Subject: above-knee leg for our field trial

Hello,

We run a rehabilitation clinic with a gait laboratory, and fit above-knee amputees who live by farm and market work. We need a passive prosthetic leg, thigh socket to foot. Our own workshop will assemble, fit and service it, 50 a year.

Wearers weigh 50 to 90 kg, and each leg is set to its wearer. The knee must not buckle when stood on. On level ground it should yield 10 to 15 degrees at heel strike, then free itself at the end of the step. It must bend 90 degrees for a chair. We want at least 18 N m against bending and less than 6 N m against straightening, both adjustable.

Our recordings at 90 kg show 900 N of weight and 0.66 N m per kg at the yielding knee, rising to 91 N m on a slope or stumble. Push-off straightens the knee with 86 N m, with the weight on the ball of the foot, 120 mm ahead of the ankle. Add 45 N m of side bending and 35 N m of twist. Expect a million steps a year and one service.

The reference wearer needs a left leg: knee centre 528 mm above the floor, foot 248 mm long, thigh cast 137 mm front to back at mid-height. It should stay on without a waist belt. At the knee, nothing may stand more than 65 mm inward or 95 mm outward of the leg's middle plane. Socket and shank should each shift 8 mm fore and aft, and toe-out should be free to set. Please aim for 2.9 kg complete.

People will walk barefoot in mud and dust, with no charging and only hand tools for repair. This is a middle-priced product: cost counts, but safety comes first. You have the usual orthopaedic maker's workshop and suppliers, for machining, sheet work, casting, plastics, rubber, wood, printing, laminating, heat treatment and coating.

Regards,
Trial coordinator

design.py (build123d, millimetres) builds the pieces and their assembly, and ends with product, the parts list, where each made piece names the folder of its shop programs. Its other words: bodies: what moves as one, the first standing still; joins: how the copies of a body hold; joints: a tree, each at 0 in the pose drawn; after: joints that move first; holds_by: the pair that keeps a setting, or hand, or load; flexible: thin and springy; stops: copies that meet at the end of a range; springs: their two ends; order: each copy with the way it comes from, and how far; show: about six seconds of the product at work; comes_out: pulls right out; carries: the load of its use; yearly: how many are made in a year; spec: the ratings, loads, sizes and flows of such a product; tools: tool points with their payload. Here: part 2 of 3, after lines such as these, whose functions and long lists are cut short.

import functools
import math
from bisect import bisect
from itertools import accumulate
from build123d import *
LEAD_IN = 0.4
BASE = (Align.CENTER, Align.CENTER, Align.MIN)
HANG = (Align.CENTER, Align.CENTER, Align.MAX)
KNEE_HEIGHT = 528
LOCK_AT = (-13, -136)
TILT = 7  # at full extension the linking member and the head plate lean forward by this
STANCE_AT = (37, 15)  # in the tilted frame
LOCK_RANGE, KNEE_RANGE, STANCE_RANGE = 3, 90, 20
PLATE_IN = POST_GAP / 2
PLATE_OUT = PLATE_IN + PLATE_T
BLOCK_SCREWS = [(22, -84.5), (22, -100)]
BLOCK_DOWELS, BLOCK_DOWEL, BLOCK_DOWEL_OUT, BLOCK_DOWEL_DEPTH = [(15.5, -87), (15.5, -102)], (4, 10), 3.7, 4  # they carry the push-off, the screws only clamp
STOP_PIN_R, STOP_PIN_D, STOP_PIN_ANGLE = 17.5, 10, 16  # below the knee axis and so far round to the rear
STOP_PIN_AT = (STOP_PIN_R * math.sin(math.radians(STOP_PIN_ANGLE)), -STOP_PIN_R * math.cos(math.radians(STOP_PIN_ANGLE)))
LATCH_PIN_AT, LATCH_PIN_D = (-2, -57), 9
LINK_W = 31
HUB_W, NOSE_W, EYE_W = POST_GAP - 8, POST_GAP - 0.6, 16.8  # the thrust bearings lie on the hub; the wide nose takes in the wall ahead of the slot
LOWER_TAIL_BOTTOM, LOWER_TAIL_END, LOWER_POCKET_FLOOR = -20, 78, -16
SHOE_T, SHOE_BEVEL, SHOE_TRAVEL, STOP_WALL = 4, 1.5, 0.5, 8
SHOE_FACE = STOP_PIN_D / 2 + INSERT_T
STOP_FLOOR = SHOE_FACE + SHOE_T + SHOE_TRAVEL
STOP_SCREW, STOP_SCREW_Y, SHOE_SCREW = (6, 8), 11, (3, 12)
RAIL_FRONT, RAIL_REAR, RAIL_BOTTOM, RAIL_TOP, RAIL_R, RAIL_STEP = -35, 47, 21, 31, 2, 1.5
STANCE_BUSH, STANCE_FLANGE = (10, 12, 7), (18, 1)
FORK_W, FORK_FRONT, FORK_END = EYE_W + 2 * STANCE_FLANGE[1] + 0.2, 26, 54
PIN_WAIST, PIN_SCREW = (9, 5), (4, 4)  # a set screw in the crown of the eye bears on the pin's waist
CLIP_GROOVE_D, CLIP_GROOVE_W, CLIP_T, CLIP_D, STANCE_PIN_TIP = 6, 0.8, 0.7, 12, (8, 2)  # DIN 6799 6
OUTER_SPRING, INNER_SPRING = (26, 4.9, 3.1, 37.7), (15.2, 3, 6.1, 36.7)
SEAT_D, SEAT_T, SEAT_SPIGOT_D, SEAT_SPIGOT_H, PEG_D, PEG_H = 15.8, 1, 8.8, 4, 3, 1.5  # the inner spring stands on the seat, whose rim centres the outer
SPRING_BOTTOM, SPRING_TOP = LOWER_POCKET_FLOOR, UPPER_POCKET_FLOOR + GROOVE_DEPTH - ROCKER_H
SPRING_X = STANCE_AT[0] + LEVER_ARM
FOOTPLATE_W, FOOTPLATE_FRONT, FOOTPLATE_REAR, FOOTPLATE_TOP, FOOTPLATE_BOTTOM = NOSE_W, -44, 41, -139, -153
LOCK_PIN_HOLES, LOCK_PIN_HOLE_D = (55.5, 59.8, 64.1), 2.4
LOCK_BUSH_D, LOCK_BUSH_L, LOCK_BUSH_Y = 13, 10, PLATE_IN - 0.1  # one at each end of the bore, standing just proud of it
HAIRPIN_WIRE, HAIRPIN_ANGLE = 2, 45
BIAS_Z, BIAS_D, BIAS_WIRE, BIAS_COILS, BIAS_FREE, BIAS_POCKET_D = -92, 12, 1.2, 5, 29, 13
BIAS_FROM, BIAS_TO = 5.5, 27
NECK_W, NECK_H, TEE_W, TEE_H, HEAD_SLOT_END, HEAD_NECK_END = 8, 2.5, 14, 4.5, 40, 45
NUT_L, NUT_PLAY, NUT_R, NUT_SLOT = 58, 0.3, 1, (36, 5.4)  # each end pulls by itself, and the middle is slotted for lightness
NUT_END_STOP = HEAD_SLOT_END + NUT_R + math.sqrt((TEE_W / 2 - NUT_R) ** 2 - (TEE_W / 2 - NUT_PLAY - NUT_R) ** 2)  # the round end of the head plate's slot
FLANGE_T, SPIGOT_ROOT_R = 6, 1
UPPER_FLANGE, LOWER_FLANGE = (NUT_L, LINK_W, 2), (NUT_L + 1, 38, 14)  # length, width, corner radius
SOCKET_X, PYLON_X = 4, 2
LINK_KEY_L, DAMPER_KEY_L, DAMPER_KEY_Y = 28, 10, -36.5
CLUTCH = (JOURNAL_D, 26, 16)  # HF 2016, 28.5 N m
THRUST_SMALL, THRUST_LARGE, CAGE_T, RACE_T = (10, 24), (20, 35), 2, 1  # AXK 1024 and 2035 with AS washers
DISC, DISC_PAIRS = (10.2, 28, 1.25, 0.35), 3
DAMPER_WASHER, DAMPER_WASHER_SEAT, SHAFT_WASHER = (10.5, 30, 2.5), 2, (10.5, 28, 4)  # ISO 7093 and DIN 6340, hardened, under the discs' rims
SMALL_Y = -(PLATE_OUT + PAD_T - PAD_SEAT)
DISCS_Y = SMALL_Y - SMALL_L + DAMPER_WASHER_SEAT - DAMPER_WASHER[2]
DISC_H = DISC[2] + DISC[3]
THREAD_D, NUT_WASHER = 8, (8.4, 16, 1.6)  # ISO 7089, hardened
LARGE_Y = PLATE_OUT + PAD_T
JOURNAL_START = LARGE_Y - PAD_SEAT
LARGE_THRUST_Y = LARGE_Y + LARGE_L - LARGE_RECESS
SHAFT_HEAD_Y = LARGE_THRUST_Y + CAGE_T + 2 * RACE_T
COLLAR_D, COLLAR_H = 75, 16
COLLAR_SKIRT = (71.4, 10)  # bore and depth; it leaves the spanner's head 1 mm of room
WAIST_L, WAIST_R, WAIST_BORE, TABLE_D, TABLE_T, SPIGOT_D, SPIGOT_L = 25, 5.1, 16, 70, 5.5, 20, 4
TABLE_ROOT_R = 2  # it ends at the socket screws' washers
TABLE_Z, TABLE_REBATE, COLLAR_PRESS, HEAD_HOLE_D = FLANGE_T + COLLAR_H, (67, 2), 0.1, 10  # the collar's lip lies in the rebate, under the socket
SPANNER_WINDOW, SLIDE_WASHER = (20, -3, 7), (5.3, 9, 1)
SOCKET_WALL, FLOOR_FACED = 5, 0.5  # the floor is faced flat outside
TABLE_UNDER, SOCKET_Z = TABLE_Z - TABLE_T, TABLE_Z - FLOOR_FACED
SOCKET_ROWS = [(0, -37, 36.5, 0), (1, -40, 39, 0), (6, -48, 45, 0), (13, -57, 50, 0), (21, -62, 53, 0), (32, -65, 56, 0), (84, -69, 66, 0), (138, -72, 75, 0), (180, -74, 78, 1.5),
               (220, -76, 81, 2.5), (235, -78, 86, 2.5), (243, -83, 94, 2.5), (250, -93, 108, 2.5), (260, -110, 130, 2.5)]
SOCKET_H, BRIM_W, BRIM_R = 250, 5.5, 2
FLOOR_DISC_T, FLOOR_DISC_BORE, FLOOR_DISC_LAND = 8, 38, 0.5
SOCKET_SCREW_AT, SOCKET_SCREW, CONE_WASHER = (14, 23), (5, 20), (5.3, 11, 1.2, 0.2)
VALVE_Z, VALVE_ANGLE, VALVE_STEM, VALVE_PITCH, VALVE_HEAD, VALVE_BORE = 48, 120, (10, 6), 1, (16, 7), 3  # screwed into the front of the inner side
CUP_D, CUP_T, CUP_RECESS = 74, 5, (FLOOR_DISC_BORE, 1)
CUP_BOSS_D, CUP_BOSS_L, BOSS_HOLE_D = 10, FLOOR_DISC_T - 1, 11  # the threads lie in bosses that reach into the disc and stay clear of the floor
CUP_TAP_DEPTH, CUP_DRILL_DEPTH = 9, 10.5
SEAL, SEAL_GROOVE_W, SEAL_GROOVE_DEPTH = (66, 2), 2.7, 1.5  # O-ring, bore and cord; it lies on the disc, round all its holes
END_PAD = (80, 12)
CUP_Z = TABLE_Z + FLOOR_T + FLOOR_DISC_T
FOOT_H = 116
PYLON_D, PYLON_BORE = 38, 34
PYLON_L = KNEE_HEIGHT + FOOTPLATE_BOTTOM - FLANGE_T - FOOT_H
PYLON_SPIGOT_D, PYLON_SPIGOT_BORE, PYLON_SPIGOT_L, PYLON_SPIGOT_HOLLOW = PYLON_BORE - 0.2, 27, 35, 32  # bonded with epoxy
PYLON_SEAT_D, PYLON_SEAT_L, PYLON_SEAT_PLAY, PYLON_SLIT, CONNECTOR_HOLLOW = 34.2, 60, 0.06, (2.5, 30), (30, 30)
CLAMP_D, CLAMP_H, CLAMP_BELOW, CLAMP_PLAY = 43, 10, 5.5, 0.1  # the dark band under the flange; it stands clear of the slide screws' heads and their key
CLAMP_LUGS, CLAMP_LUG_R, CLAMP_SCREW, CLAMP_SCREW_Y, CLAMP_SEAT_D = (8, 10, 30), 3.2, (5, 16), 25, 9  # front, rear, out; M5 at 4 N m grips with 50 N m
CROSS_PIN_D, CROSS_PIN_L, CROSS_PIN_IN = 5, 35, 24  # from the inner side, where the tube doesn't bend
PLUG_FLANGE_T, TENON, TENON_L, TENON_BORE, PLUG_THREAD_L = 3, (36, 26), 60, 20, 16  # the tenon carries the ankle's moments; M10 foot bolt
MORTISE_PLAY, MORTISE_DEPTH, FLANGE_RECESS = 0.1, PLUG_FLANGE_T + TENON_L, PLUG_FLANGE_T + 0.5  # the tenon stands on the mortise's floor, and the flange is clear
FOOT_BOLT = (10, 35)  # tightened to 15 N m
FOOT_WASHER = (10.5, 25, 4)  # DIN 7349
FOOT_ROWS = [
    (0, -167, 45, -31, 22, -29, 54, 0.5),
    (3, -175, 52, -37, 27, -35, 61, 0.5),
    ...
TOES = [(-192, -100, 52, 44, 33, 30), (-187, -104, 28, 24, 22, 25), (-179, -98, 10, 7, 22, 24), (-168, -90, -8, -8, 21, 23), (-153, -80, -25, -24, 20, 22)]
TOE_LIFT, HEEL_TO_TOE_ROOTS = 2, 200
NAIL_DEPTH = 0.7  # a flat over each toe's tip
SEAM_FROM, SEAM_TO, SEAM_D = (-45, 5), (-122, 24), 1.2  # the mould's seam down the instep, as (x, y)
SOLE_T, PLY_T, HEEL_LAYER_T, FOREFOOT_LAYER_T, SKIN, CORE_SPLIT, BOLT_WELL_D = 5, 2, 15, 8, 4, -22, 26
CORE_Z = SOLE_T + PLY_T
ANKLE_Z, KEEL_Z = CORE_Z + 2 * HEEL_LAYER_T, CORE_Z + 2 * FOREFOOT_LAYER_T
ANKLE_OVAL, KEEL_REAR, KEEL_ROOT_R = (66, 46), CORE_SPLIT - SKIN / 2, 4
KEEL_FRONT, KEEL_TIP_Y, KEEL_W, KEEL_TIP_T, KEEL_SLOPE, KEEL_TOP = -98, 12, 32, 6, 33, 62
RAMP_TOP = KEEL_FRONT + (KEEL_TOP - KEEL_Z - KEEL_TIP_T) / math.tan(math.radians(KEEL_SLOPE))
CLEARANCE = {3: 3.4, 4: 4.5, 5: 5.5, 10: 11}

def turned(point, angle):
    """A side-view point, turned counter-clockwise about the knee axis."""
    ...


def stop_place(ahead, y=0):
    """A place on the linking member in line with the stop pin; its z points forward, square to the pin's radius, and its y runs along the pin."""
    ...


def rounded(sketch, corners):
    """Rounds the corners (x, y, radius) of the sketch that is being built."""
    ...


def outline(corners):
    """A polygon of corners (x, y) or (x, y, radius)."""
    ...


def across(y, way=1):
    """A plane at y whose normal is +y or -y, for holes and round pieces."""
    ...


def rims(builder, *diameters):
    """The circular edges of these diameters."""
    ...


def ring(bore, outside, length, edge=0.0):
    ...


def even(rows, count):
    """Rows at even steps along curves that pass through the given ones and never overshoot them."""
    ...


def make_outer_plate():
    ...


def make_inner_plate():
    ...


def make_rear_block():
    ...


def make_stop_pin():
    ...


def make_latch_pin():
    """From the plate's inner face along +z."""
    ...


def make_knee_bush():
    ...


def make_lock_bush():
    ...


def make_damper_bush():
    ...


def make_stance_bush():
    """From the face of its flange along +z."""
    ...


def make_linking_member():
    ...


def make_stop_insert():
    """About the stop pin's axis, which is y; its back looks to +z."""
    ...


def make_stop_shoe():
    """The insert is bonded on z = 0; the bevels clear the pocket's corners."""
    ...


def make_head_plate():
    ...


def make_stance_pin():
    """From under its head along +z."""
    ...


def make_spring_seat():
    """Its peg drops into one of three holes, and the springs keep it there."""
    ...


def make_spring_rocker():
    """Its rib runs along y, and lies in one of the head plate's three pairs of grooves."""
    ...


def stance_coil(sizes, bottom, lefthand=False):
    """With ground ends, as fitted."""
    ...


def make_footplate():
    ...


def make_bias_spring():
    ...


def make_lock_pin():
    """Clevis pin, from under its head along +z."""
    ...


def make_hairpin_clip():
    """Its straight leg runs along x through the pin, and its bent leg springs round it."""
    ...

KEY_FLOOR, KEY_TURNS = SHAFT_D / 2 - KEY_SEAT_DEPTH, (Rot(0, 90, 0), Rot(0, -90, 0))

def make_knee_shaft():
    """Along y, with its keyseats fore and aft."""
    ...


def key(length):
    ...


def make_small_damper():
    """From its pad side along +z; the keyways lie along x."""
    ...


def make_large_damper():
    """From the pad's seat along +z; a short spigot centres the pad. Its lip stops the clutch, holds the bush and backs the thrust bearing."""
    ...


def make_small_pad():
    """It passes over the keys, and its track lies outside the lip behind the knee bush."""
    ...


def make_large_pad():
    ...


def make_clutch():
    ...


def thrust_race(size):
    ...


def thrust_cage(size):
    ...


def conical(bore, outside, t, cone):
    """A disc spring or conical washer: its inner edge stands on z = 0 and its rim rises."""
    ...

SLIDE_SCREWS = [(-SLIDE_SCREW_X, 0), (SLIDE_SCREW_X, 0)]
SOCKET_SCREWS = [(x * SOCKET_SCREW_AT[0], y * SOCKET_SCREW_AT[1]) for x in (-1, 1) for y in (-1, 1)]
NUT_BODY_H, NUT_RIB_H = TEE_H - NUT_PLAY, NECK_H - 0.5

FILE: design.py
def make_tee_nut():
    """Its shoulders, which bear under the slot's lips, lie at z = 0."""
    with BuildPart() as nut:
        with BuildSketch():
            RectangleRounded(NUT_L, TEE_W - 2 * NUT_PLAY, NUT_R)
        extrude(amount=-NUT_BODY_H)
        with BuildSketch():
            RectangleRounded(NUT_L, NECK_W - NUT_PLAY, NUT_R)
        extrude(amount=NUT_RIB_H)
        with BuildSketch():
            SlotOverall(*NUT_SLOT)
        extrude(amount=TEE_H, both=True, mode=Mode.SUBTRACT)
        with Locations(*SLIDE_SCREWS):
            Hole(2.5)
    return nut.part


def spanner_slots():
    """The room between the socket connector's flange and table, seen from the side."""
    with BuildSketch() as slots:
        with Locations(*[(way * (WAIST_L + TABLE_D) / 2, (FLANGE_T + TABLE_UNDER) / 2) for way in (-1, 1)]):
            RectangleRounded(TABLE_D, TABLE_UNDER - FLANGE_T, WAIST_R)
    return slots.sketch


def make_socket_connector():
    """Its slide face lies on z = 0; the slide screws drop in through its table."""
    with BuildPart() as piece:
        with BuildSketch():
            RectangleRounded(*UPPER_FLANGE)
        extrude(amount=TABLE_UNDER)
        for d, top in ((TABLE_D, TABLE_Z - TABLE_REBATE[1]), (TABLE_REBATE[0], TABLE_Z), (SPIGOT_D, TABLE_Z + SPIGOT_L)):
            with Locations((0, 0, TABLE_UNDER)):
                Cylinder(d / 2, top - TABLE_UNDER, align=BASE)
        fillet(piece.faces().filter_by(Plane.XY).sort_by(Axis.Z)[1].inner_wires()[0].edges(), TABLE_ROOT_R)
        chamfer([ShapeList(rims(piece, d)).sort_by(Axis.Z)[-1] for d in (TABLE_D, SPIGOT_D)], LEAD_IN)
        extrude(Plane.XZ * spanner_slots(), amount=TABLE_D, both=True, mode=Mode.SUBTRACT)
        Hole(WAIST_BORE / 2)
        with Locations(*SLIDE_SCREWS):
            Hole(CLEARANCE[5] / 2)
        with Locations(*[(x, y, TABLE_Z) for x, y in SLIDE_SCREWS]):
            Cylinder(HEAD_HOLE_D / 2, TABLE_T, align=HANG, mode=Mode.SUBTRACT)
        with Locations(*SOCKET_SCREWS):
            Hole(CLEARANCE[SOCKET_SCREW[0]] / 2)
    return piece.part


def make_pylon_connector():
    """A flange on z = 0 with a hollow spigot above it."""
    spigot_d = PYLON_SEAT_D - PYLON_SEAT_PLAY
    with BuildPart() as piece:
        with BuildSketch():
            RectangleRounded(*LOWER_FLANGE)
        extrude(amount=FLANGE_T)
        Cylinder(spigot_d / 2, FLANGE_T + PYLON_SPIGOT_L, align=BASE)
        chamfer(piece.edges().sort_by(Axis.Z)[-1], 0.8)
        fillet(ShapeList(rims(piece, spigot_d)).sort_by(Axis.Z)[0], SPIGOT_ROOT_R)
        with Locations(*SLIDE_SCREWS):
            Hole(CLEARANCE[5] / 2)
        with Locations((0, 0, FLANGE_T + PYLON_SPIGOT_L)):
            Cylinder(CONNECTOR_HOLLOW[0] / 2, CONNECTOR_HOLLOW[1], align=HANG, mode=Mode.SUBTRACT)
    return piece.part


def clamp_outline():
    """The pylon clamp seen from above, before it is bored and slit."""
    front, rear, out = CLAMP_LUGS
    with BuildSketch() as shape:
        add(outline([(-front, 0), (rear, 0), (rear, out, 2), (-front, out, 2)]))
        Circle(CLAMP_D / 2)
        rounded(shape, [(x, math.sqrt((CLAMP_D / 2) ** 2 - x * x), CLAMP_LUG_R) for x in (-front, rear)])
    return shape.sketch


def clamp_screw_place():
    """The seat of the screw's head, on the front lug."""
    return Pos(-CLAMP_LUGS[0] + 1, CLAMP_SCREW_Y, CLAMP_H / 2) * Rot(0, -90, 0)


def make_pylon_clamp():
    seat = clamp_screw_place()
    with BuildPart() as clamp:
        extrude(clamp_outline(), amount=CLAMP_H)
        Hole((PYLON_D + CLAMP_PLAY) / 2)
        chamfer(rims(clamp, PYLON_D + CLAMP_PLAY), LEAD_IN)
        Box(PYLON_SLIT[0], CLAMP_D, CLAMP_H, align=(Align.CENTER, Align.MIN, Align.MIN), mode=Mode.SUBTRACT)
        with Locations(seat):
            Cylinder(CLAMP_SEAT_D / 2, CLAMP_D, align=BASE, mode=Mode.SUBTRACT)
            Cylinder(CLEARANCE[CLAMP_SCREW[0]] / 2, -seat.position.X, align=HANG, mode=Mode.SUBTRACT)
            Cylinder(CLAMP_SCREW[0] / 2, CLAMP_D, align=HANG, mode=Mode.SUBTRACT)
    return clamp.part


def collar_blank():
    with BuildPart() as collar:
        Cylinder(COLLAR_D / 2, COLLAR_H, align=BASE)
        Hole(TABLE_REBATE[0] / 2 + 0.1)
        Cylinder((TABLE_D - COLLAR_PRESS) / 2, COLLAR_H - TABLE_REBATE[1], align=BASE, mode=Mode.SUBTRACT)
        Cylinder(COLLAR_SKIRT[0] / 2, COLLAR_SKIRT[1], align=BASE, mode=Mode.SUBTRACT)
        chamfer(rims(collar, COLLAR_D), 0.6)
        chamfer(ShapeList(rims(collar, TABLE_D - COLLAR_PRESS)).sort_by(Axis.Z)[0], LEAD_IN)
    return collar.part


def make_collar():
    """A ring pressed over the connector's table, with two windows for the spanner."""
    x, y, height = SPANNER_WINDOW
    with BuildPart() as collar:
        add(collar_blank())
        with Locations(*[(way * (x + COLLAR_D / 2), y + COLLAR_D / 2) for way in (-1, 1)]):
            Box(COLLAR_D, COLLAR_D, height, align=BASE, mode=Mode.SUBTRACT)
    return collar.part


def socket_row(z, wall=0):
    """The row at any height, on the outside or a wall further in."""
    near = [(row, math.sqrt(max(wall**2 - (row[0] - z) ** 2, 0))) for row in socket_rows() if abs(row[0] - z) <= max(wall, 0.2)]
    return z, max(row[1] + off for row, off in near), min(row[2] - off for row, off in near), min(near, key=lambda pair: abs(pair[0][0] - z))[0][3]


@functools.cache
def socket_rows():
    return even(SOCKET_ROWS, 1600)


def socket_section(z, front, rear, flats, grown=0, count=32):
    """A level section: a round whose four sides are flattened and whose corners stand out."""
    points = []
    for k in range(count):
        turn = 2 * math.pi * k / count
        x, y = turned(((rear - front) / 2 + grown + flats * (1 - math.cos(4 * turn)), 4 * flats * math.sin(4 * turn)), math.degrees(turn))
        points.append(Vector((front + rear) / 2 + x, y, z))
    return Face(Wire([Edge.make_spline(points, periodic=True, parameters=list(range(count + 1)))]))


def socket_profile(wall):
    """The rows from the floor up, on the outside or a wall further in."""
    floor = wall or FLOOR_FACED
    return [socket_row(z, wall) for z in (floor, *(row[0] for row in SOCKET_ROWS if row[0] > floor + 1))]


@functools.cache
def socket_body(wall=0):
    """The socket's outer form from its faced floor, or with a wall the room in it; both run on past the brim."""
    with BuildPart() as body:
        loft([socket_section(*row) for row in even(socket_profile(wall), 70)])
    return body.part


def brim_outline():
    """The line to which the flare is trimmed."""
    return socket_section(*socket_row(SOCKET_H, SOCKET_WALL), grown=BRIM_W)


def valve_place():
    """Where the valve's stem enters the wall; its z points outward."""
    _, front, rear, _ = socket_row(VALVE_Z + VALVE_HEAD[0] / 2)
    return Pos((front + rear) / 2, 0, VALVE_Z) * Rot(0, 0, VALVE_ANGLE) * Pos((rear - front) / 2 + 0.3, 0, 0) * Rot(0, 90, 0)


def make_socket():
    outer, inner, brim, valve = socket_body(), socket_body(SOCKET_WALL), brim_outline(), valve_place()
    with BuildPart() as socket:
        add(outer)
        extrude(brim, amount=SOCKET_H + 1, dir=(0, 0, -1), mode=Mode.INTERSECT)
        fillet(socket.faces().sort_by(Axis.Z)[-1].edges(), BRIM_R)
        add(inner, mode=Mode.SUBTRACT)
        Cylinder(SPIGOT_D / 2 + 0.25, 2 * SOCKET_WALL, align=BASE, mode=Mode.SUBTRACT)
        with Locations(*SOCKET_SCREWS):
            Cylinder(CLEARANCE[SOCKET_SCREW[0]] / 2, 2 * SOCKET_WALL, align=BASE, mode=Mode.SUBTRACT)
        with Locations(valve):
            Cylinder(VALVE_STEM[0] / 2, 4 * SOCKET_WALL, mode=Mode.SUBTRACT)
    return socket.part


def make_valve():
    """One-way expulsion valve with a release button, from under its head along +z."""
    with BuildPart() as valve:
        Cylinder(VALVE_HEAD[0] / 2, VALVE_HEAD[1], align=BASE)
        fillet(valve.edges().sort_by(Axis.Z)[-1], 2)
        Cylinder(VALVE_STEM[0] / 2, VALVE_STEM[1], align=HANG)
        Cylinder(VALVE_STEM[0] / 3, VALVE_HEAD[1] + 1.5, align=BASE)
        Cylinder(VALVE_BORE / 2, VALVE_STEM[1], align=HANG, mode=Mode.SUBTRACT)
    return valve.part


def make_floor_disc():
    """In the socket's own frame; its underside is the inside of the bowl."""
    top = SOCKET_WALL + FLOOR_DISC_T
    bowl = [row for row in even(socket_profile(SOCKET_WALL), 1600) if row[0] < top - FLOOR_DISC_LAND]
    with BuildPart() as disc:
        loft([socket_section(*row) for row in even(bowl, 5)])
        extrude(disc.faces().sort_by(Axis.Z)[-1], amount=top - bowl[-1][0])
        Hole(FLOOR_DISC_BORE / 2)
        with Locations(*SOCKET_SCREWS):
            Hole(BOSS_HOLE_D / 2)
    return disc.part


def make_socket_cup():
    """Its clamping face lies on z = 0."""
    with BuildPart() as cup:
        Cylinder(CUP_D / 2, CUP_T, align=BASE)
        with Locations(*SOCKET_SCREWS):
            Cylinder(CUP_BOSS_D / 2, CUP_BOSS_L, align=HANG)
        chamfer([*rims(cup, CUP_D), *cup.edges().group_by(Axis.Z)[0]], LEAD_IN)
        Cylinder(CUP_RECESS[0] / 2, CUP_RECESS[1], align=BASE, mode=Mode.SUBTRACT)
        with Locations(*[(x, y, -CUP_BOSS_L) for x, y in SOCKET_SCREWS]):
            Cylinder(SOCKET_SCREW[0] / 2, CUP_TAP_DEPTH, align=BASE, mode=Mode.SUBTRACT)
            Cylinder(4.2 / 2, CUP_DRILL_DEPTH, align=BASE, mode=Mode.SUBTRACT)
        add(ring(SEAL[0], SEAL[0] + 2 * SEAL_GROOVE_W, SEAL_GROOVE_DEPTH), mode=Mode.SUBTRACT)
    return cup.part


def make_end_pad():
    with BuildPart() as pad:
        Cylinder(END_PAD[0] / 2, END_PAD[1], align=BASE)
    return pad.part


def make_pylon():
    with BuildPart() as pylon:
        add(ring(PYLON_BORE, PYLON_D, PYLON_L))
        with Locations((0, 0, PYLON_L)):
            Cylinder(PYLON_SEAT_D / 2, PYLON_SEAT_L, align=HANG, mode=Mode.SUBTRACT)
        mouths = ShapeList(rims(pylon, PYLON_BORE, PYLON_SEAT_D)).sort_by(Axis.Z)
        chamfer([mouths[0], mouths[-1]], 0.6)
        chamfer(rims(pylon, PYLON_D), 0.3)
        with Locations(Pos(0, 0, CROSS_PIN_IN) * across(0).location):
            Cylinder(CROSS_PIN_D / 2, PYLON_D, align=BASE, mode=Mode.SUBTRACT)
        with BuildSketch(Plane.XZ):
            with Locations((0, PYLON_L)):
                SlotOverall(2 * PYLON_SLIT[1], PYLON_SLIT[0], rotation=90)
        extrude(amount=-PYLON_D, mode=Mode.SUBTRACT)
    return pylon.part


def tenon_shape(play=0):
    with BuildSketch() as shape:
        SlotOverall(TENON[0] + play, TENON[1] + play)
    return shape.sketch


def plug_blank():
    """The ankle plug as turned; the pylon stands on its flange, at z = 0."""
    with BuildPart() as plug:
        Cylinder(PYLON_D / 2 - 0.1, PLUG_FLANGE_T + TENON_L, align=HANG)
        Cylinder(PYLON_SPIGOT_D / 2, PYLON_SPIGOT_L, align=BASE)
        chamfer(plug.edges().sort_by(Axis.Z)[-1], 0.8)
        fillet(ShapeList(rims(plug, PYLON_SPIGOT_D)).sort_by(Axis.Z)[0], SPIGOT_ROOT_R)
        with Locations((0, 0, PYLON_SPIGOT_L)):
            CounterBoreHole(TENON_BORE / 2, PYLON_SPIGOT_BORE / 2, PYLON_SPIGOT_HOLLOW, depth=PYLON_SPIGOT_L + PLUG_FLANGE_T + TENON_L - PLUG_THREAD_L)
        Hole(5)  # M10 foot bolt
    return plug.part


def make_ankle_plug():
    with BuildPart() as plug:
        extrude(Pos(0, 0, -PLUG_FLANGE_T) * tenon_shape(), amount=-TENON_L)
        chamfer(plug.faces().sort_by(Axis.Z)[0].edges(), 0.8)
        with Locations((0, 0, -PLUG_FLANGE_T)):
            Cylinder(PYLON_D, PLUG_FLANGE_T + PYLON_SPIGOT_L, align=BASE)
        add(plug_blank(), mode=Mode.INTERSECT)
        with Locations((0, 0, CROSS_PIN_IN)):
            Cylinder(CROSS_PIN_D / 2, PYLON_D, rotation=(90, 0, 0), mode=Mode.SUBTRACT)
    return plug.part


# ================================================================ foot
def footprint(row, inset=0, count=32):
    """The foot's level section at a row: round at heel and ball, and wider toward the ball."""
    z, front, rear, heel_out, heel_in, ball_out, ball_in, skew = row
    front, rear = front + inset, rear - inset
    length = rear - front
    cap = min(38 - inset, length / 2)
    fine = []
    for k in range(401):
        turn = k * math.pi / 200
        s = (1 - math.cos(turn)) / 2
        blend = min(max((s * max(length / HEEL_TO_TOE_ROOTS, 1) - 0.2) / 0.6, 0), 1)
        blend = blend * blend * (3 - 2 * blend)
        outer, inner = heel_out + (ball_out - heel_out) * blend + inset, heel_in + (ball_in - heel_in) * blend**1.5 - inset
        half = math.copysign(math.sqrt(1 - max(1 - min(s, 1 - s) * length / cap, 0) ** 2), math.sin(turn)) * (inner - outer) / 2
        fine.append(Vector(rear - s * length - skew * half * s * s, (outer + inner) / 2 + half, z))
    run = [0, *accumulate((b - a).length for a, b in zip(fine, fine[1:]))]
    spots = [(bisect(run, s := run[-1] * k / count) - 1, s) for k in range(count)]
    points = [fine[i] + (fine[i + 1] - fine[i]) * ((s - run[i]) / (run[i + 1] - run[i])) for i, s in spots]
    return Face(Wire([Edge.make_spline(points, periodic=True, parameters=list(range(count + 1)))]))


def foot_row(z):
    """The row at any height."""
    return [0, *min(even(FOOT_ROWS, 600), key=lambda row: abs(row[0] - z))[1:]]


def toe(tip, root, y_tip, y_root, width, height):
    """A toe: a round tip, a slight waist behind its last joint, and a root that sinks into the foot."""
    ball = 0.6 * width
    rows = [(tip + ball * (1 - math.sqrt(1 - f * f)), f, 0.9 * f) for f in (0.15, 0.35, 0.55, 0.75, 0.9, 1)]
    rows += [(tip + 0.4 * (root - tip), 0.97, 0.97), (tip + 0.7 * (root - tip), 1, 1.04), (root, 0.7, 0.8)]
    sections = []
    for x, wide, high in even([(x, wide * width, high * height) for x, wide, high in rows], 20):
        share = (x - tip) / (root - tip)
        centre = (x, y_tip + (y_root - y_tip) * share, height / 2 + TOE_LIFT)
        sections.append(Wire([Edge.make_ellipse(wide / 2, high / 2, Plane(origin=centre, x_dir=(0, 1, 0), z_dir=(1, 0, 0)))]))
    return Solid.make_loft(sections)


def on_top(shape, x, y):
    """The highest point of a shape over a spot of the floor, and its normal there."""
    return max(shape.find_intersection_points(Axis((x, y, 0), (0, 0, 1))), key=lambda hit: hit[0].Z)


def with_nail(shape, tip, root, y_tip, y_root, width, height):
    """The toe with a flat nail over its tip."""
    x = tip + 0.45 * width
    spot, normal = on_top(shape, x, y_tip + (y_root - y_tip) * (x - tip) / (root - tip))
    with BuildPart() as nailed:
        add(shape)
        with Locations(Plane(origin=spot - normal * NAIL_DEPTH, z_dir=normal)):
            Cylinder(width / 2, height, align=BASE, mode=Mode.SUBTRACT)
    return nailed.part


@functools.cache
def foot_body():
    """The whole outer form of the foot."""
    toes = [with_nail(toe(*sizes), *sizes) for sizes in TOES]
    with BuildPart() as foot:
        instep = loft([footprint(row) for row in even(FOOT_ROWS, 80)])
        spots = [on_top(instep, *(a + (b - a) * k / 10 for a, b in zip(SEAM_FROM, SEAM_TO)))[0] for k in range(11)]
        with BuildLine() as seam:
            Spline(*[spot - (0, 0, SEAM_D * (k in (0, 10))) for k, spot in enumerate(spots)])
        with BuildSketch(Plane(origin=seam.line @ 0, z_dir=seam.line % 0)):
            Circle(SEAM_D / 2)
        sweep(path=seam.line)
        add(toes)
    return foot.part


def keel_plan():
    """The ankle block seen from above."""
    tip = (KEEL_FRONT + KEEL_W / 2, KEEL_TIP_Y)
    with BuildSketch() as shape:
        Ellipse(ANKLE_OVAL[0] / 2, ANKLE_OVAL[1] / 2)
        SlotCenterPoint(((tip[0] - ANKLE_OVAL[0] / 8) / 2, tip[1] / 2), tip, KEEL_W)
        fillet([v for v in shape.vertices() if -ANKLE_OVAL[0] / 2 < v.X < 0], 12)
    return shape.sketch


@functools.cache
def ankle_form():
    """The ankle block's outside: an oval post on a deep keel."""
    with BuildPart() as block:
        extrude(Pos(0, 0, KEEL_Z) * keel_plan(), amount=KEEL_TOP - KEEL_Z)
        with BuildSketch(Plane.XZ):
            add(outline([(KEEL_FRONT, KEEL_Z), (KEEL_REAR, KEEL_Z), (KEEL_REAR, ANKLE_Z, KEEL_ROOT_R), (ANKLE_OVAL[0], ANKLE_Z), (ANKLE_OVAL[0], KEEL_TOP), (RAMP_TOP, KEEL_TOP), (KEEL_FRONT, KEEL_Z + KEEL_TIP_T)]))
        extrude(amount=ANKLE_OVAL[1], both=True, mode=Mode.INTERSECT)
        with BuildSketch(Plane.XY.offset(KEEL_TOP)):
            Ellipse(ANKLE_OVAL[0] / 2, ANKLE_OVAL[1] / 2)
        extrude(amount=FOOT_H - KEEL_TOP)
    return block.part


def make_ankle_block():
    form = ankle_form()
    with BuildPart() as block:
        add(form)
        with Locations((0, 0, FOOT_H)):
            CounterBoreHole(CLEARANCE[10] / 2, PYLON_D / 2, FLANGE_RECESS)
        extrude(Pos(0, 0, FOOT_H) * tenon_shape(MORTISE_PLAY), amount=-MORTISE_DEPTH, mode=Mode.SUBTRACT)
    return block.part


def core_layer(at, thickness, toward=0, skin=SKIN):
    """A layer of the core, a skin inside the foot's section at the height at; toward is the side of the split on which it lies."""
    with BuildPart() as layer:
        with BuildSketch():
            add(footprint(foot_row(at), skin))
            if toward:
                split(bisect_by=Plane(origin=(CORE_SPLIT + toward * SKIN / 2, 0, 0), z_dir=(toward, 0, 0)))
            if toward >= 0:
                Circle(BOLT_WELL_D / 2 + SKIN - 1, mode=Mode.SUBTRACT)
        extrude(amount=thickness, dir=(0, 0, 1))
    return layer.part


def make_cord_ply():
    """It ties heel, keel and toes together, and takes the sole's tension at push-off."""
    return core_layer(SOLE_T - SKIN / 2, PLY_T)


def make_heel_layer():
    return core_layer(ANKLE_Z + SKIN, HEEL_LAYER_T, 1)


def make_lower_forefoot_layer():
    return core_layer(CORE_Z + FOREFOOT_LAYER_T + SKIN, FOREFOOT_LAYER_T, -1)


def make_upper_forefoot_layer():
    return core_layer(KEEL_Z + SKIN, FOREFOOT_LAYER_T, -1, SKIN + 1)


def foot_core(ankle):
    """The glued blocks as they stand in the mould."""
    heel = make_heel_layer()
    return [ankle, Pos(0, 0, SOLE_T) * make_cord_ply(), Pos(0, 0, CORE_Z) * heel, Pos(0, 0, CORE_Z + HEEL_LAYER_T) * heel,
            Pos(0, 0, CORE_Z) * make_lower_forefoot_layer(), Pos(0, 0, CORE_Z + FOREFOOT_LAYER_T) * make_upper_forefoot_layer()]


def make_foot():
    core = foot_core(ankle_form())
    body = foot_body()
    with BuildPart() as foot:
        add(body)
        Cylinder(BOLT_WELL_D / 2, ANKLE_Z, align=BASE, mode=Mode.SUBTRACT)
        for block in core:
            add(block, mode=Mode.SUBTRACT)
    return foot.part


# ================================================================ standard parts
def hex_socket(across_flats, depth, top):
    with BuildPart() as socket:
        with BuildSketch(Plane.XY.offset(top)):
            RegularPolygon(across_flats / 2, 6, major_radius=False)
        extrude(amount=-depth)
    return socket.part


def cap_screw(d, length, head_d, key_size):
    """ISO 4762."""
    with BuildPart() as screw:
        Cylinder(head_d / 2, d, align=BASE)
        Cylinder(d / 2, length, align=HANG)
        ends = screw.edges().filter_by(GeomType.CIRCLE).sort_by(Axis.Z)
        chamfer([ends[0], ends[-1]], d / 10)
        add(hex_socket(key_size, 0.55 * d, d), mode=Mode.SUBTRACT)
    return screw.part


def countersunk_screw(d, length, key_size):
    """ISO 10642."""
    head_r = 1.12 * d
    with BuildPart() as screw:
        Cone(d / 2, head_r, head_r - d / 2, align=HANG)
        Cylinder(d / 2, length, align=HANG)
        chamfer(screw.edges().sort_by(Axis.Z)[0], d / 10)
        add(hex_socket(key_size, 0.44 * d, 0), mode=Mode.SUBTRACT)
    return screw.part


def set_screw(d, length):
    """ISO 4026, hanging from its top face."""
    with BuildPart() as screw:
        Cylinder(d / 2, length, align=HANG)
        chamfer(screw.edges().sort_by(Axis.Z)[0], d / 10)
        add(hex_socket(d / 2, 0.4 * d, 0), mode=Mode.SUBTRACT)
    return screw.part


def hex_screw(d, length, across_flats):
    """ISO 4017."""
    with BuildPart() as screw:
        with BuildSketch():
            RegularPolygon(across_flats / 2, 6, major_radius=False)
        extrude(amount=0.7 * d)
        Cylinder(d / 2, length, align=HANG)
        chamfer(screw.edges().sort_by(Axis.Z)[0], d / 10)
    return screw.part


def make_lock_nut():
    """ISO 7040 M8."""
    with BuildPart() as nut:
        with BuildSketch():
            RegularPolygon(6.5, 6, major_radius=False)
        extrude(amount=6.8)
        with BuildSketch(Plane.XZ):
            add(outline([(0, 0), (6.5, 0), (7.6, 0.8), (7.6, 6), (6.5, 6.8), (0, 6.8)]))
        revolve(axis=Axis.Z, mode=Mode.INTERSECT)
        Cylinder(6, 9.2, align=BASE)
        fillet(nut.edges().sort_by(Axis.Z)[-1], 1.1)
        Hole(THREAD_D / 2)
    return nut.part


def make_e_clip():
    """DIN 6799 6; it opens toward +x."""
    with BuildPart() as clip:
        with BuildSketch():
            Circle(CLIP_D / 2)
            Circle(CLIP_GROOVE_D / 2, mode=Mode.SUBTRACT)
            Rectangle(CLIP_D, 5.26, align=(Align.MIN, Align.CENTER), mode=Mode.SUBTRACT)
        extrude(amount=CLIP_T)
    return clip.part


def dowel(d, length):
    """ISO 2338."""
    with BuildPart() as pin:
        Cylinder(d / 2, length, align=BASE)
        chamfer(pin.edges().filter_by(GeomType.CIRCLE), d / 10)
    return pin.part


def o_ring(bore, cord):
    with BuildPart() as seal:
        Torus((bore + cord) / 2, cord / 2)
    return seal.part


def make_cross_pin():
    """ISO 8752 spring pin, closed as fitted; free, it is 0.4 larger than its hole."""
    with BuildPart() as pin:
        Cylinder(CROSS_PIN_D / 2, CROSS_PIN_L, align=BASE)
        chamfer(pin.edges().filter_by(GeomType.CIRCLE), 0.5)
        Hole(CROSS_PIN_D / 2 - 1)
    return pin.part

# ================================================================ places
KNEE = Pos(0, 0, KNEE_HEIGHT)
TILTED = KNEE * Rot(0, -TILT, 0)
FOOT = Pos(PYLON_X, 0, 0)
CLAMP = FOOT * Pos(0, 0, FOOT_H + PYLON_L - CLAMP_BELOW - CLAMP_H)
UPPER_SLIDE = TILTED * Pos(SOCKET_X, 0, RAIL_TOP)
LOWER_SLIDE = KNEE * Pos(PYLON_X, 0, FOOTPLATE_BOTTOM) * Rot(180, 0, 0)


def along_y(at, y, way=1):
    """The place of a round piece whose own z runs along +y or -y."""
    return Pos(at[0], 0, at[1]) * across(y, way).location


def point(place, x, z, y=0):
    return [round(v, 3) for v in (place * Pos(x, y, z)).position]


def names(piece, *numbers):
    return [f"{piece}-{n}" for n in numbers]


if __name__ == "__main__":
    heel_layer, tee_nut, latch_pin = make_heel_layer(), make_tee_nut(), make_latch_pin()
    lock_bush, knee_bush, stance_bush = make_lock_bush(), make_knee_bush(), make_stance_bush()
    plate_screw, latch_screw, slide_screw, slide_bolt = countersunk_screw(4, 12, 2.5), countersunk_screw(4, 10, 2.5), cap_screw(5, 12, 8.5, 4), hex_screw(5, 12, 8)
    block_dowel, stop_screw, socket_screw, disc, cone_washer = dowel(*BLOCK_DOWEL), set_screw(*STOP_SCREW), cap_screw(*SOCKET_SCREW, 8.5, 4), conical(*DISC), conical(*CONE_WASHER)
    slide_washer, socket_screw_z = ring(*SLIDE_WASHER), TABLE_UNDER - CONE_WASHER[2] - CONE_WASHER[3]
    small_race, small_cage, large_race = thrust_race(THRUST_SMALL), thrust_cage(THRUST_SMALL), thrust_race(THRUST_LARGE)
    link_key, damper_key = key(LINK_KEY_L), key(DAMPER_KEY_L)
    axis, washer_y = (0, 0), DISCS_Y - 2 * DISC_PAIRS * DISC_H
    assembly = Compound(children=[
        FOOT * make_foot(),  # Foot-1
        FOOT * make_ankle_block(),  # Ankle block-1
        FOOT * Pos(0, 0, SOLE_T) * make_cord_ply(),  # Cord ply-1
        *[FOOT * Pos(0, 0, CORE_Z + k * HEEL_LAYER_T) * heel_layer for k in (0, 1)],  # Heel layer
        FOOT * Pos(0, 0, CORE_Z) * make_lower_forefoot_layer(),  # Lower forefoot layer-1
        FOOT * Pos(0, 0, CORE_Z + FOREFOOT_LAYER_T) * make_upper_forefoot_layer(),  # Upper forefoot layer-1
        FOOT * Pos(0, 0, ANKLE_Z - FOOT_WASHER[2]) * ring(*FOOT_WASHER),  # Foot washer-1
        FOOT * Pos(0, 0, ANKLE_Z - FOOT_WASHER[2]) * Rot(180, 0, 0) * cap_screw(*FOOT_BOLT, 16, 8),  # Foot bolt-1
        FOOT * Pos(0, 0, FOOT_H) * make_ankle_plug(),  # Ankle plug-1
        FOOT * Pos(0, 0, FOOT_H) * make_pylon(),  # Pylon-1
        along_y((PYLON_X, FOOT_H + CROSS_PIN_IN), PYLON_D / 2 - 0.2, -1) * make_cross_pin(),  # Cross pin-1
        CLAMP * make_pylon_clamp(),  # Pylon clamp-1
        CLAMP * clamp_screw_place() * cap_screw(*CLAMP_SCREW, 8.5, 4),  # Clamp screw-1
        LOWER_SLIDE * make_pylon_connector(),  # Pylon connector-1
        *[slide * Pos(0, 0, -NECK_H) * tee_nut for slide in (LOWER_SLIDE, UPPER_SLIDE)],  # T-nut
        *[LOWER_SLIDE * Pos(x, y, FLANGE_T) * slide_screw for x, y in SLIDE_SCREWS],  # Slide screw
        *[UPPER_SLIDE * Pos(x, y, FLANGE_T) * slide_washer for x, y in SLIDE_SCREWS],  # Slide washer
        *[UPPER_SLIDE * Pos(x, y, FLANGE_T + SLIDE_WASHER[2]) * slide_bolt for x, y in SLIDE_SCREWS],  # Slide bolt
        KNEE * make_footplate(),  # Footplate-1
        *[KNEE * along_y(LOCK_AT, way * LOCK_BUSH_Y, -way) * lock_bush for way in (-1, 1)],  # Lock bush
        KNEE * along_y(LOCK_AT, PLATE_OUT, -1) * Rot(0, 0, HAIRPIN_ANGLE) * make_lock_pin(),  # Lock pin-1
        KNEE * along_y(LOCK_AT, PLATE_OUT - LOCK_PIN_HOLES[0], -1) * Rot(0, 0, HAIRPIN_ANGLE) * make_hairpin_clip(),  # Hairpin clip-1
        KNEE * Pos(0, -PLATE_IN, 0) * make_outer_plate(),  # Outer plate-1
        KNEE * Pos(0, PLATE_IN, 0) * make_inner_plate(),  # Inner plate-1
        *[KNEE * along_y(axis, way * PLATE_IN, way) * knee_bush for way in (-1, 1)],  # Knee bush
        KNEE * make_rear_block(),  # Rear block-1
        *[KNEE * along_y(at, way * (PLATE_IN + BLOCK_DOWEL_OUT), -way) * block_dowel for way in (-1, 1) for at in BLOCK_DOWELS],  # Block dowel
        KNEE * Pos(BIAS_FROM, 0, BIAS_Z) * Rot(0, 90, 0) * make_bias_spring(),  # Bias spring-1
        KNEE * along_y(STOP_PIN_AT, 0) * make_stop_pin(),  # Stop pin-1
        *[KNEE * along_y(LATCH_PIN_AT, way * PLATE_IN, -way) * latch_pin for way in (-1, 1)],  # Latch pin
        *[KNEE * along_y(LATCH_PIN_AT, way * (PLATE_OUT - 0.02), way) * latch_screw for way in (-1, 1)],  # Latch screw
        *[KNEE * along_y(at, way * (PLATE_OUT - 0.02), way) * plate_screw for way in (-1, 1) for at in BLOCK_SCREWS],  # Plate screw
        TILTED * make_linking_member(),  # Linking member-1
        TILTED * stop_place(0) * make_stop_insert(),  # Stop insert-1
        TILTED * stop_place(SHOE_FACE) * make_stop_shoe(),  # Stop shoe-1
        *[TILTED * stop_place(SHOE_FACE + SHOE_T + STOP_SCREW[1], way * STOP_SCREW_Y) * stop_screw for way in (-1, 1)],  # Stop screw
        TILTED * stop_place(STOP_FLOOR + STOP_WALL) * cap_screw(*SHOE_SCREW, 5.5, 2.5),  # Shoe screw-1
        TILTED * make_knee_shaft(),  # Knee shaft-1
        *[TILTED * turn * Pos(0, 0, KEY_FLOOR) * link_key for turn in KEY_TURNS],  # Link key
        *[TILTED * turn * Pos(0, DAMPER_KEY_Y, KEY_FLOOR) * damper_key for turn in KEY_TURNS],  # Damper key
        *[KNEE * along_y(axis, way * y, way) * small_race for way in (-1, 1) for y in (HUB_W / 2, PLATE_IN - RACE_T)],  # Hub thrust washer
        *[KNEE * along_y(axis, way * (HUB_W / 2 + RACE_T), way) * small_cage for way in (-1, 1)],  # Hub thrust cage
        TILTED * along_y(axis, -PLATE_OUT, -1) * make_small_pad(),  # Small pad-1
        TILTED * along_y(axis, SMALL_Y, -1) * make_small_damper(),  # Small damper-1
        KNEE * along_y(axis, DISCS_Y) * ring(*DAMPER_WASHER),  # Damper washer-1
        *[KNEE * along_y(axis, DISCS_Y - (2 * k + 1) * DISC_H, way) * disc for k in range(DISC_PAIRS) for way in (1, -1)],  # Disc spring
        KNEE * along_y(axis, washer_y, -1) * ring(*SHAFT_WASHER),  # Shaft washer-1
        KNEE * along_y(axis, washer_y - SHAFT_WASHER[2], -1) * ring(*NUT_WASHER),  # Nut washer-1
        KNEE * along_y(axis, washer_y - SHAFT_WASHER[2] - NUT_WASHER[2], -1) * make_lock_nut(),  # Lock nut-1
        KNEE * along_y(axis, PLATE_OUT) * make_large_pad(),  # Large pad-1
        KNEE * along_y(axis, LARGE_Y) * make_large_damper(),  # Large damper-1
        KNEE * along_y(axis, JOURNAL_START) * make_clutch(),  # Clutch-1
        KNEE * along_y(axis, LARGE_THRUST_Y, -1) * make_damper_bush(),  # Damper bush-1
        *[KNEE * along_y(axis, y) * large_race for y in (LARGE_THRUST_Y, SHAFT_HEAD_Y - RACE_T)],  # Damper thrust washer
        KNEE * along_y(axis, LARGE_THRUST_Y + RACE_T) * thrust_cage(THRUST_LARGE),  # Damper thrust cage-1
        *[TILTED * along_y(STANCE_AT, way * (FORK_W / 2 - STANCE_FLANGE[1]), way) * stance_bush for way in (-1, 1)],  # Stance bush
        TILTED * make_head_plate(),  # Head plate-1
        TILTED * along_y(STANCE_AT, -LINK_W / 2) * make_stance_pin(),  # Stance pin-1
        TILTED * Pos(STANCE_AT[0], 0, STANCE_AT[1] + PIN_WAIST[0] / 2 + PIN_SCREW[1]) * set_screw(*PIN_SCREW),  # Pin screw-1
        TILTED * along_y(STANCE_AT, LINK_W / 2 + 0.15) * Rot(0, 0, -90) * make_e_clip(),  # E-clip-1
        TILTED * Pos(SPRING_X, 0, LOWER_POCKET_FLOOR) * make_spring_seat(),  # Spring seat-1
        TILTED * Pos(SPRING_X, 0, SPRING_BOTTOM) * stance_coil(OUTER_SPRING, SPRING_BOTTOM),  # Stance spring-1
        TILTED * Pos(SPRING_X, 0, SPRING_BOTTOM + SEAT_T) * stance_coil(INNER_SPRING, SPRING_BOTTOM + SEAT_T, lefthand=True),  # Inner stance spring-1
        TILTED * Pos(SPRING_X, 0, SPRING_TOP) * make_spring_rocker(),  # Spring rocker-1
        UPPER_SLIDE * make_socket_connector(),  # Socket connector-1
        UPPER_SLIDE * Pos(0, 0, FLANGE_T) * make_collar(),  # Collar-1
        UPPER_SLIDE * Pos(0, 0, SOCKET_Z) * make_socket(),  # Socket-1
        UPPER_SLIDE * Pos(0, 0, SOCKET_Z) * make_floor_disc(),  # Floor disc-1
        UPPER_SLIDE * Pos(0, 0, SOCKET_Z) * valve_place() * make_valve(),  # Suction valve-1
        UPPER_SLIDE * Pos(0, 0, CUP_Z + SEAL_GROOVE_DEPTH / 2) * o_ring(*SEAL),  # Cup seal-1
        UPPER_SLIDE * Pos(0, 0, CUP_Z) * make_socket_cup(),  # Socket cup-1
        *[UPPER_SLIDE * Pos(x, y, socket_screw_z) * cone_washer for x, y in SOCKET_SCREWS],  # Socket washer
        *[UPPER_SLIDE * Pos(x, y, socket_screw_z) * Rot(180, 0, 0) * socket_screw for x, y in SOCKET_SCREWS],  # Socket bolt
        UPPER_SLIDE * Pos(0, 0, CUP_Z + CUP_T) * make_end_pad(),  # End pad-1
    ])


# ================================================================ product
def made(folder, material, finish, **more):
    return {"folder": folder, "material": material, "finish": finish, **more}


def put(*copies, way=None, travel=0, **more):
    return {"put": list(copies), **({"from": way, "travel": travel} if way else {}), **more}


HARD_ALLOY, ALLOY, BRONZE, STAINLESS = "aluminium 7075-T6", "aluminium 6061-T6", "phosphor bronze", "stainless steel 303"
OUTER, INNER, FRONT, REAR, UP, DOWN = [0, -1, 0], [0, 1, 0], [-1, 0, 0], [1, 0, 0], [0, 0, 1], [0, 0, -1]
TILTED_UP, TILTED_FRONT = point(Rot(0, -TILT, 0), 0, 1), point(Rot(0, -TILT, 0), -1, 0)
TILTED_DOWN, TILTED_REAR = [-v for v in TILTED_UP], [-v for v in TILTED_FRONT]
STOP_FRONT = point(Rot(0, -STOP_PIN_ANGLE, 0), -1, 0)
VALVE_WAY = point(Rot(0, -TILT, 0) * Rot(0, 0, VALVE_ANGLE), 1, 0)
DISCS = names("Disc spring", *range(1, 2 * DISC_PAIRS + 1))

product = {
    "name": "Passive above-knee prosthetic leg",
    "yearly": 50,  # built in small lots for field trials
    "pieces": {
        "Foot": made("foot", "rubber NR", "#a5622c rubber"),
        "Ankle block": made("ankle_block", "plywood", "#ad6c35 paint"),  # birch, with its plies upright and fore and aft
        "Cord ply": made("cord_ply", "fabric", "dark grey fabric"),  # rubberised tyre cord, its cords fore and aft
        "Heel layer": made("heel_layer", "foam", "dark grey foam"),
        "Lower forefoot layer": made("lower_forefoot_layer", "foam", "dark grey foam"),
        "Upper forefoot layer": made("upper_forefoot_layer", "foam", "dark grey foam"),
        "Ankle plug": made("ankle_plug", HARD_ALLOY, "aluminium"),
        "Pylon": made("pylon", ALLOY, "#24292b paint"),
        "Pylon clamp": made("pylon_clamp", HARD_ALLOY, "#1c1f21 aluminium"),
        "Pylon connector": made("pylon_connector", HARD_ALLOY, "aluminium"),
        "T-nut": made("tee_nut", STAINLESS, "stainless steel"),
        "Footplate": made("footplate", HARD_ALLOY, "aluminium"),
        "Lock bush": made("lock_bush", BRONZE, "bronze"),
        "Lock pin": made("lock_pin", "alloy steel 42CrMo4", "zinc steel"),
        "Outer plate": made("outer_plate", HARD_ALLOY, "#a39d90 aluminium"),
        "Inner plate": made("inner_plate", HARD_ALLOY, "#a39d90 aluminium"),
        "Knee bush": made("knee_bush", BRONZE, "bronze"),
        "Rear block": made("rear_block", ALLOY, "aluminium"),
        "Bias spring": made("bias_spring", "stainless steel 304", "stainless steel"),
        "Stop pin": made("stop_pin", "alloy steel 42CrMo4", "zinc steel"),
        "Latch pin": made("latch_pin", "alloy steel 42CrMo4", "zinc steel"),
        "Linking member": made("linking_member", HARD_ALLOY, "aluminium"),
        "Stop insert": made("stop_insert", "PA6", "black plastic"),
        "Stop shoe": made("stop_shoe", "alloy steel 42CrMo4", "zinc steel"),
        "Knee shaft": made("knee_shaft", "case-hardening steel 16MnCr5", "zinc steel"),
        "Small pad": made("small_pad", "phenolic laminate", "#2e2823 plastic"),  # graphited low-friction lining
        "Large pad": made("large_pad", "phenolic laminate", "#2e2823 plastic"),  # moulded brake lining
        "Small damper": made("small_damper", ALLOY, "aluminium"),
        "Large damper": made("large_damper", ALLOY, "aluminium"),
        "Damper bush": made("damper_bush", BRONZE, "bronze"),
        "Head plate": made("head_plate", HARD_ALLOY, "aluminium"),
        "Stance pin": made("stance_pin", "stainless steel 420", "stainless steel"),
        "Spring seat": made("spring_seat", "alloy steel 42CrMo4", "zinc steel"),
        "Spring rocker": made("spring_rocker", "alloy steel 42CrMo4", "zinc steel"),
        "Socket connector": made("socket_connector", HARD_ALLOY, "aluminium"),
        "Collar": made("collar", "acetal (POM)", "#1b211c plastic"),
        "Socket": made("socket", "PP", "#7d4f32 plastic"),
        "Socket cup": made("socket_cup", ALLOY, "aluminium"),
        "End pad": made("end_pad", "foam", "light grey foam"),
        "Floor disc": made("floor_disc", "PP", "#7d4f32 plastic"),
        # Bolts and screws are fitted with thread locker; the valve is fitted with sealing tape.
        "Foot bolt": {"bought": "ISO4762 M{}x{}".format(*FOOT_BOLT), "finish": "zinc steel"},
        "Foot washer": {"bought": "heavy washer DIN 7349 10.5 x 25 x 4", "material": "steel", "finish": "zinc steel"},
        "Cross pin": {"bought": f"slotted spring pin ISO 8752 {CROSS_PIN_D} x {CROSS_PIN_L}", "material": "spring steel", "finish": "blackened steel"},
        "Slide screw": {"bought": "ISO4762 M5x12", "finish": "blackened steel"},
        "Plate screw": {"bought": "ISO10642 M4x12", "finish": "blackened steel"},
        "Latch screw": {"bought": "ISO10642 M4x10", "finish": "zinc steel"},
        "Slide bolt": {"bought": "ISO4017 M5x12", "finish": "zinc steel"},
        "Slide washer": {"bought": "small washer ISO 7092 {} x {} x {}".format(*SLIDE_WASHER), "material": "steel", "finish": "zinc steel"},
        "Clamp screw": {"bought": "ISO4762 M{}x{}".format(*CLAMP_SCREW), "finish": "blackened steel"},
        "Stop screw": {"bought": "ISO4026 M{}x{}".format(*STOP_SCREW)},
        "Shoe screw": {"bought": "ISO4762 M{}x{}".format(*SHOE_SCREW)},
        "Pin screw": {"bought": "ISO4026 M{}x{}".format(*PIN_SCREW)},
        "Socket bolt": {"bought": "ISO4762 M{}x{}".format(*SOCKET_SCREW), "finish": "zinc steel"},
        "Socket washer": {"bought": "conical spring washer DIN 6796 5.3 x 11 x 1.2", "material": "spring steel", "finish": "zinc steel"},
        "Stance bush": {"bought": "flanged PTFE-lined steel bush ISO 3547, {} x {} x {}".format(*STANCE_BUSH), "material": "steel", "finish": "zinc steel"},
        "Block dowel": {"bought": "ISO2338 {}x{}".format(*BLOCK_DOWEL)},
        "Cup seal": {"bought": "ORING {}x{}".format(*SEAL)},
        "Suction valve": {"bought": "one-way expulsion valve with release button for a prosthetic suction socket, M10 x 1", "material": "acetal (POM)", "finish": "#7d4f32 plastic", "grams": 4,
                          "threads": [{"male": True, "d": VALVE_STEM[0], "pitch": VALVE_PITCH, "from": [0, 0, 0], "to": [0, 0, -VALVE_STEM[1]]}]},
        "Lock nut": {"bought": "ISO7040 M8", "finish": "zinc steel"},
        "Nut washer": {"bought": "hardened washer ISO 7089 8.4 x 16 x 1.6, 300 HV", "material": "steel", "finish": "zinc steel"},
        "E-clip": {"bought": "DIN6799 6"},
        "Shaft washer": {"bought": "hardened washer DIN 6340 10.5 x 28 x 4", "material": "steel", "finish": "zinc steel"},
        "Damper washer": {"bought": "hardened washer ISO 7093-1 10.5 x 30 x 2.5, 300 HV", "material": "steel", "finish": "zinc steel"},
        "Hairpin clip": {"bought": "hairpin cotter clip 2 mm for a 10 mm pin", "material": "spring steel", "finish": "zinc steel", "flexible": True},
        "Link key": {"bought": f"parallel key DIN 6885 A 3 x 3 x {LINK_KEY_L}", "material": "steel C45", "finish": "steel"},
        "Damper key": {"bought": f"parallel key DIN 6885 A 3 x 3 x {DAMPER_KEY_L}", "material": "steel C45", "finish": "steel"},
        "Hub thrust washer": {"bought": "thrust washer AS 1024", "material": "steel", "finish": "steel"},
        "Hub thrust cage": {"bought": "needle thrust bearing AXK 1024", "material": "steel", "finish": "steel", "grams": 3},
        "Damper thrust washer": {"bought": "thrust washer AS 2035", "material": "steel", "finish": "steel"},
        "Damper thrust cage": {"bought": "needle thrust bearing AXK 2035", "material": "steel", "finish": "steel", "grams": 5},
        "Clutch": {"bought": "drawn cup roller clutch HF 2016, 28.5 N m", "material": "steel", "finish": "steel", "grams": 20},
        "Disc spring": {"bought": "disc spring DIN 2093 28 x 10.2 x 1.25", "material": "spring steel", "finish": "#55534e steel"},
        # Both are of valve spring wire (SiCr), shot-peened and preset to solid, so that they take no further set.
        "Stance spring": {"bought": f"preset compression spring with ground ends, right hand, {OUTER_SPRING[0]} outside, wire {OUTER_SPRING[1]}, free length {OUTER_SPRING[3]}, 197 N/mm",
                          "material": "spring steel", "finish": "blackened steel"},
        "Inner stance spring": {"bought": f"preset compression spring with ground ends, left hand, {INNER_SPRING[0]} outside, wire {INNER_SPRING[1]}, free length {INNER_SPRING[3]}, 73 N/mm",
                                "material": "spring steel", "finish": "blackened steel"},
    },
    "bodies": {
        "shank": ["Foot-1"],
        "connector": ["Pylon connector-1", "T-nut-1", *names("Slide screw", 1, 2)],
        "footplate": ["Footplate-1", *names("Lock bush", 1, 2)],
        "post": ["Outer plate-1", "Inner plate-1", "Rear block-1", "Stop pin-1", *names("Latch pin", 1, 2), *names("Latch screw", 1, 2), "Lock pin-1", "Hairpin clip-1", "Bias spring-1",
                 *names("Knee bush", 1, 2), *names("Plate screw", 1, 2, 3, 4), *names("Block dowel", 1, 2, 3, 4), *names("Hub thrust washer", 2, 4)],
        "link": ["Linking member-1", "Stop insert-1", "Stop shoe-1", *names("Stop screw", 1, 2), "Shoe screw-1", "Stance pin-1", "Pin screw-1", "E-clip-1",
                 "Knee shaft-1", *names("Link key", 1, 2), *names("Damper key", 1, 2), "Small damper-1", "Small pad-1", "Damper washer-1", *DISCS,
                 "Shaft washer-1", "Nut washer-1", "Lock nut-1", "Spring seat-1", "Stance spring-1", "Inner stance spring-1", "Damper thrust washer-2", "Damper thrust cage-1",
                 *names("Hub thrust washer", 1, 3), *names("Hub thrust cage", 1, 2)],
        "large damper": ["Large damper-1", "Large pad-1", "Clutch-1", "Damper bush-1", "Damper thrust washer-1"],
        "head": ["Head plate-1", *names("Stance bush", 1, 2), "Spring rocker-1"],
        "socket": ["T-nut-2", *names("Slide washer", 1, 2), *names("Slide bolt", 1, 2), "Socket connector-1", "Collar-1", "Socket-1", "Floor disc-1", "Suction valve-1", "Cup seal-1", "Socket cup-1",
                   *names("Socket washer", 1, 2, 3, 4), *names("Socket bolt", 1, 2, 3, 4), "End pad-1"],
    },
    "joins": [
        ["Heel layer-2", "Ankle block-1", "glue"], ["Heel layer-1", "Heel layer-2", "glue"],
        ["Upper forefoot layer-1", "Ankle block-1", "glue"], ["Lower forefoot layer-1", "Upper forefoot layer-1", "glue"],
        ["Cord ply-1", "Heel layer-1", "glue"], ["Cord ply-1", "Lower forefoot layer-1", "glue"],
        ["Foot-1", "Ankle block-1", "overmould"],
        ["Pylon-1", "Ankle plug-1", "glue"], ["Cross pin-1", "Ankle plug-1", "press"], ["Pylon clamp-1", "Pylon-1", "clamp"],
        *[[bush, "Footplate-1", "press"] for bush in names("Lock bush", 1, 2)], ["Knee bush-1", "Outer plate-1", "press"], ["Knee bush-2", "Inner plate-1", "press"],
        *[[bush, "Head plate-1", "press"] for bush in names("Stance bush", 1, 2)],
        ["Clutch-1", "Large damper-1", "press"], ["Damper bush-1", "Large damper-1", "press"],
        ["Large pad-1", "Large damper-1", "glue"], ["Small pad-1", "Small damper-1", "glue"], ["Stop insert-1", "Stop shoe-1", "glue"],
        ["Hairpin clip-1", "Lock pin-1", "clamp"],
        ["Nut washer-1", "Shaft washer-1", "glue"],  # on the shaft, which centres both
        *[[pin, "Rear block-1", "press"] for pin in names("Block dowel", 1, 2, 3, 4)], ["Collar-1", "Socket connector-1", "press"],
        ["End pad-1", "Socket cup-1", "glue"],
        ["Floor disc-1", "Socket-1", "weld"],  # hot-plate welded, airtight, over its whole underside; the bowl centres it, and pins through the screw holes clock it
    ],
    "joints": [
        {"name": "lock", "type": "hinge", "on": "footplate", "moves": "post", "at": point(KNEE, *LOCK_AT), "axis": OUTER, "range": [0, LOCK_RANGE]},
        {"name": "knee", "type": "hinge", "on": "post", "moves": "link", "at": point(KNEE, 0, 0), "axis": INNER, "range": [0, KNEE_RANGE], "after": {"lock": LOCK_RANGE}, "holds_by": ["Small pad-1", "Outer plate-1"]},
        {"name": "stance", "type": "hinge", "on": "link", "moves": "head", "at": point(TILTED, *STANCE_AT), "axis": INNER, "range": [0, STANCE_RANGE]},
        {"name": "clutch", "type": "hinge", "on": "link", "moves": "large damper", "at": point(KNEE, 0, 0, JOURNAL_START + CLUTCH[2] / 2), "axis": INNER},
        {"name": "toe-out", "type": "hinge", "on": "shank", "moves": "connector", "at": point(CLAMP, 0, 0), "axis": UP, "holds_by": ["Pylon-1", "Pylon connector-1"]},
        # Two screws clamp each T-nut. About 10 mm each way is used; slackened, it slides out of the open slot.
        {"name": "pylon slide", "type": "slide", "on": "connector", "moves": "footplate", "at": point(LOWER_SLIDE, 0, 0), "axis": REAR,
         "range": [PYLON_X - NUT_L / 4 - FOOTPLATE_REAR, PYLON_X + NUT_L / 2 - FOOTPLATE_FRONT],  # the slot is open at the rear too, a quarter of the nut further on
         "comes_out": True, "holds_by": ["T-nut-1", "Footplate-1"]},
        {"name": "socket slide", "type": "slide", "on": "head", "moves": "socket", "at": point(UPPER_SLIDE, 0, 0), "axis": TILTED_FRONT,
         "range": [SOCKET_X + NUT_L / 2 - NUT_END_STOP, SOCKET_X + NUT_L / 2 - RAIL_FRONT],
         "comes_out": True, "holds_by": ["T-nut-2", "Head plate-1"]},
    ],
    "stops": [
        {"joint": "lock", "at": 0, "between": ["Latch pin-1", "Footplate-1"]},
        {"joint": "lock", "at": LOCK_RANGE, "between": ["Rear block-1", "Footplate-1"]},
        {"joint": "knee", "at": 0, "between": ["Stop insert-1", "Stop pin-1"]},
        {"joint": "knee", "at": KNEE_RANGE, "between": ["Linking member-1", "Stop pin-1"]},
        {"joint": "socket slide", "at": SOCKET_X + NUT_L / 2 - NUT_END_STOP, "between": ["T-nut-2", "Head plate-1"]},
        {"joint": "stance", "at": 0, "between": ["Head plate-1", "Linking member-1"]},
        {"joint": "stance", "at": STANCE_RANGE, "between": ["Head plate-1", "Linking member-1"]},
    ],
    "springs": [
        {"copy": "Bias spring-1", "from": ["footplate", point(KNEE, BIAS_FROM, BIAS_Z)], "to": ["post", point(KNEE, BIAS_TO, BIAS_Z)]},
        *[{"copy": copy, "from": ["link", point(TILTED, SPRING_X, bottom)], "to": ["head", point(TILTED, SPRING_X, SPRING_TOP)]}
          for copy, bottom in (("Stance spring-1", SPRING_BOTTOM), ("Inner stance spring-1", SPRING_BOTTOM + SEAT_T))],
    ],
    "order": [
        {"group": "head", "steps": [put("Head plate-1"), *[put(bush, path=[[0, way * STANCE_BUSH[2], 0], [30 * v for v in TILTED_DOWN]]) for bush, way in zip(names("Stance bush", 1, 2), (1, -1))]]},
        {"group": "stop", "steps": [put("Stop shoe-1"), put("Stop insert-1", way=[-v for v in STOP_FRONT], travel=10)]},
        {"group": "stance unit", "steps": [
            put("Linking member-1"),
            put("@stop", way=OUTER, travel=45),
            put(*names("Stop screw", 1, 2), "Shoe screw-1", way=STOP_FRONT, travel=15),
            put("Spring seat-1", way=TILTED_UP, travel=25),
            put("Inner stance spring-1", way=TILTED_UP, travel=25),
            put("Stance spring-1", way=TILTED_UP, travel=42),
            put("Spring rocker-1", way=TILTED_UP, travel=10),
            put("@head", way=TILTED_UP, travel=35),
            put("Stance pin-1", way=OUTER, travel=36),
            put("Pin screw-1", way=TILTED_UP, travel=15),
            put("E-clip-1", way=TILTED_DOWN, travel=12)]},
        {"group": "latch", "steps": [put("Footplate-1"), put("Lock bush-1", way=OUTER, travel=15), put("Lock bush-2", way=INNER, travel=15)]},
        {"group": "large damper", "steps": [
            put("Large damper-1"),
            put("Damper bush-1", way=INNER, travel=15),
            put("Clutch-1", way=OUTER, travel=20),
            put("Large pad-1", way=OUTER, travel=10),
            put("Damper thrust washer-1", way=INNER, travel=15),
            put("Damper thrust cage-1", way=INNER, travel=15),
            put("Damper thrust washer-2", way=INNER, travel=15),
            put("Knee shaft-1", way=INNER, travel=140)]},
        {"group": "small damper", "steps": [put("Small damper-1"), put("Small pad-1", way=INNER, travel=10)]},
        {"group": "outer plate", "steps": [put("Outer plate-1"), put("Knee bush-1", "Latch pin-1", way=INNER, travel=12), put("Latch screw-1", way=OUTER, travel=15)]},
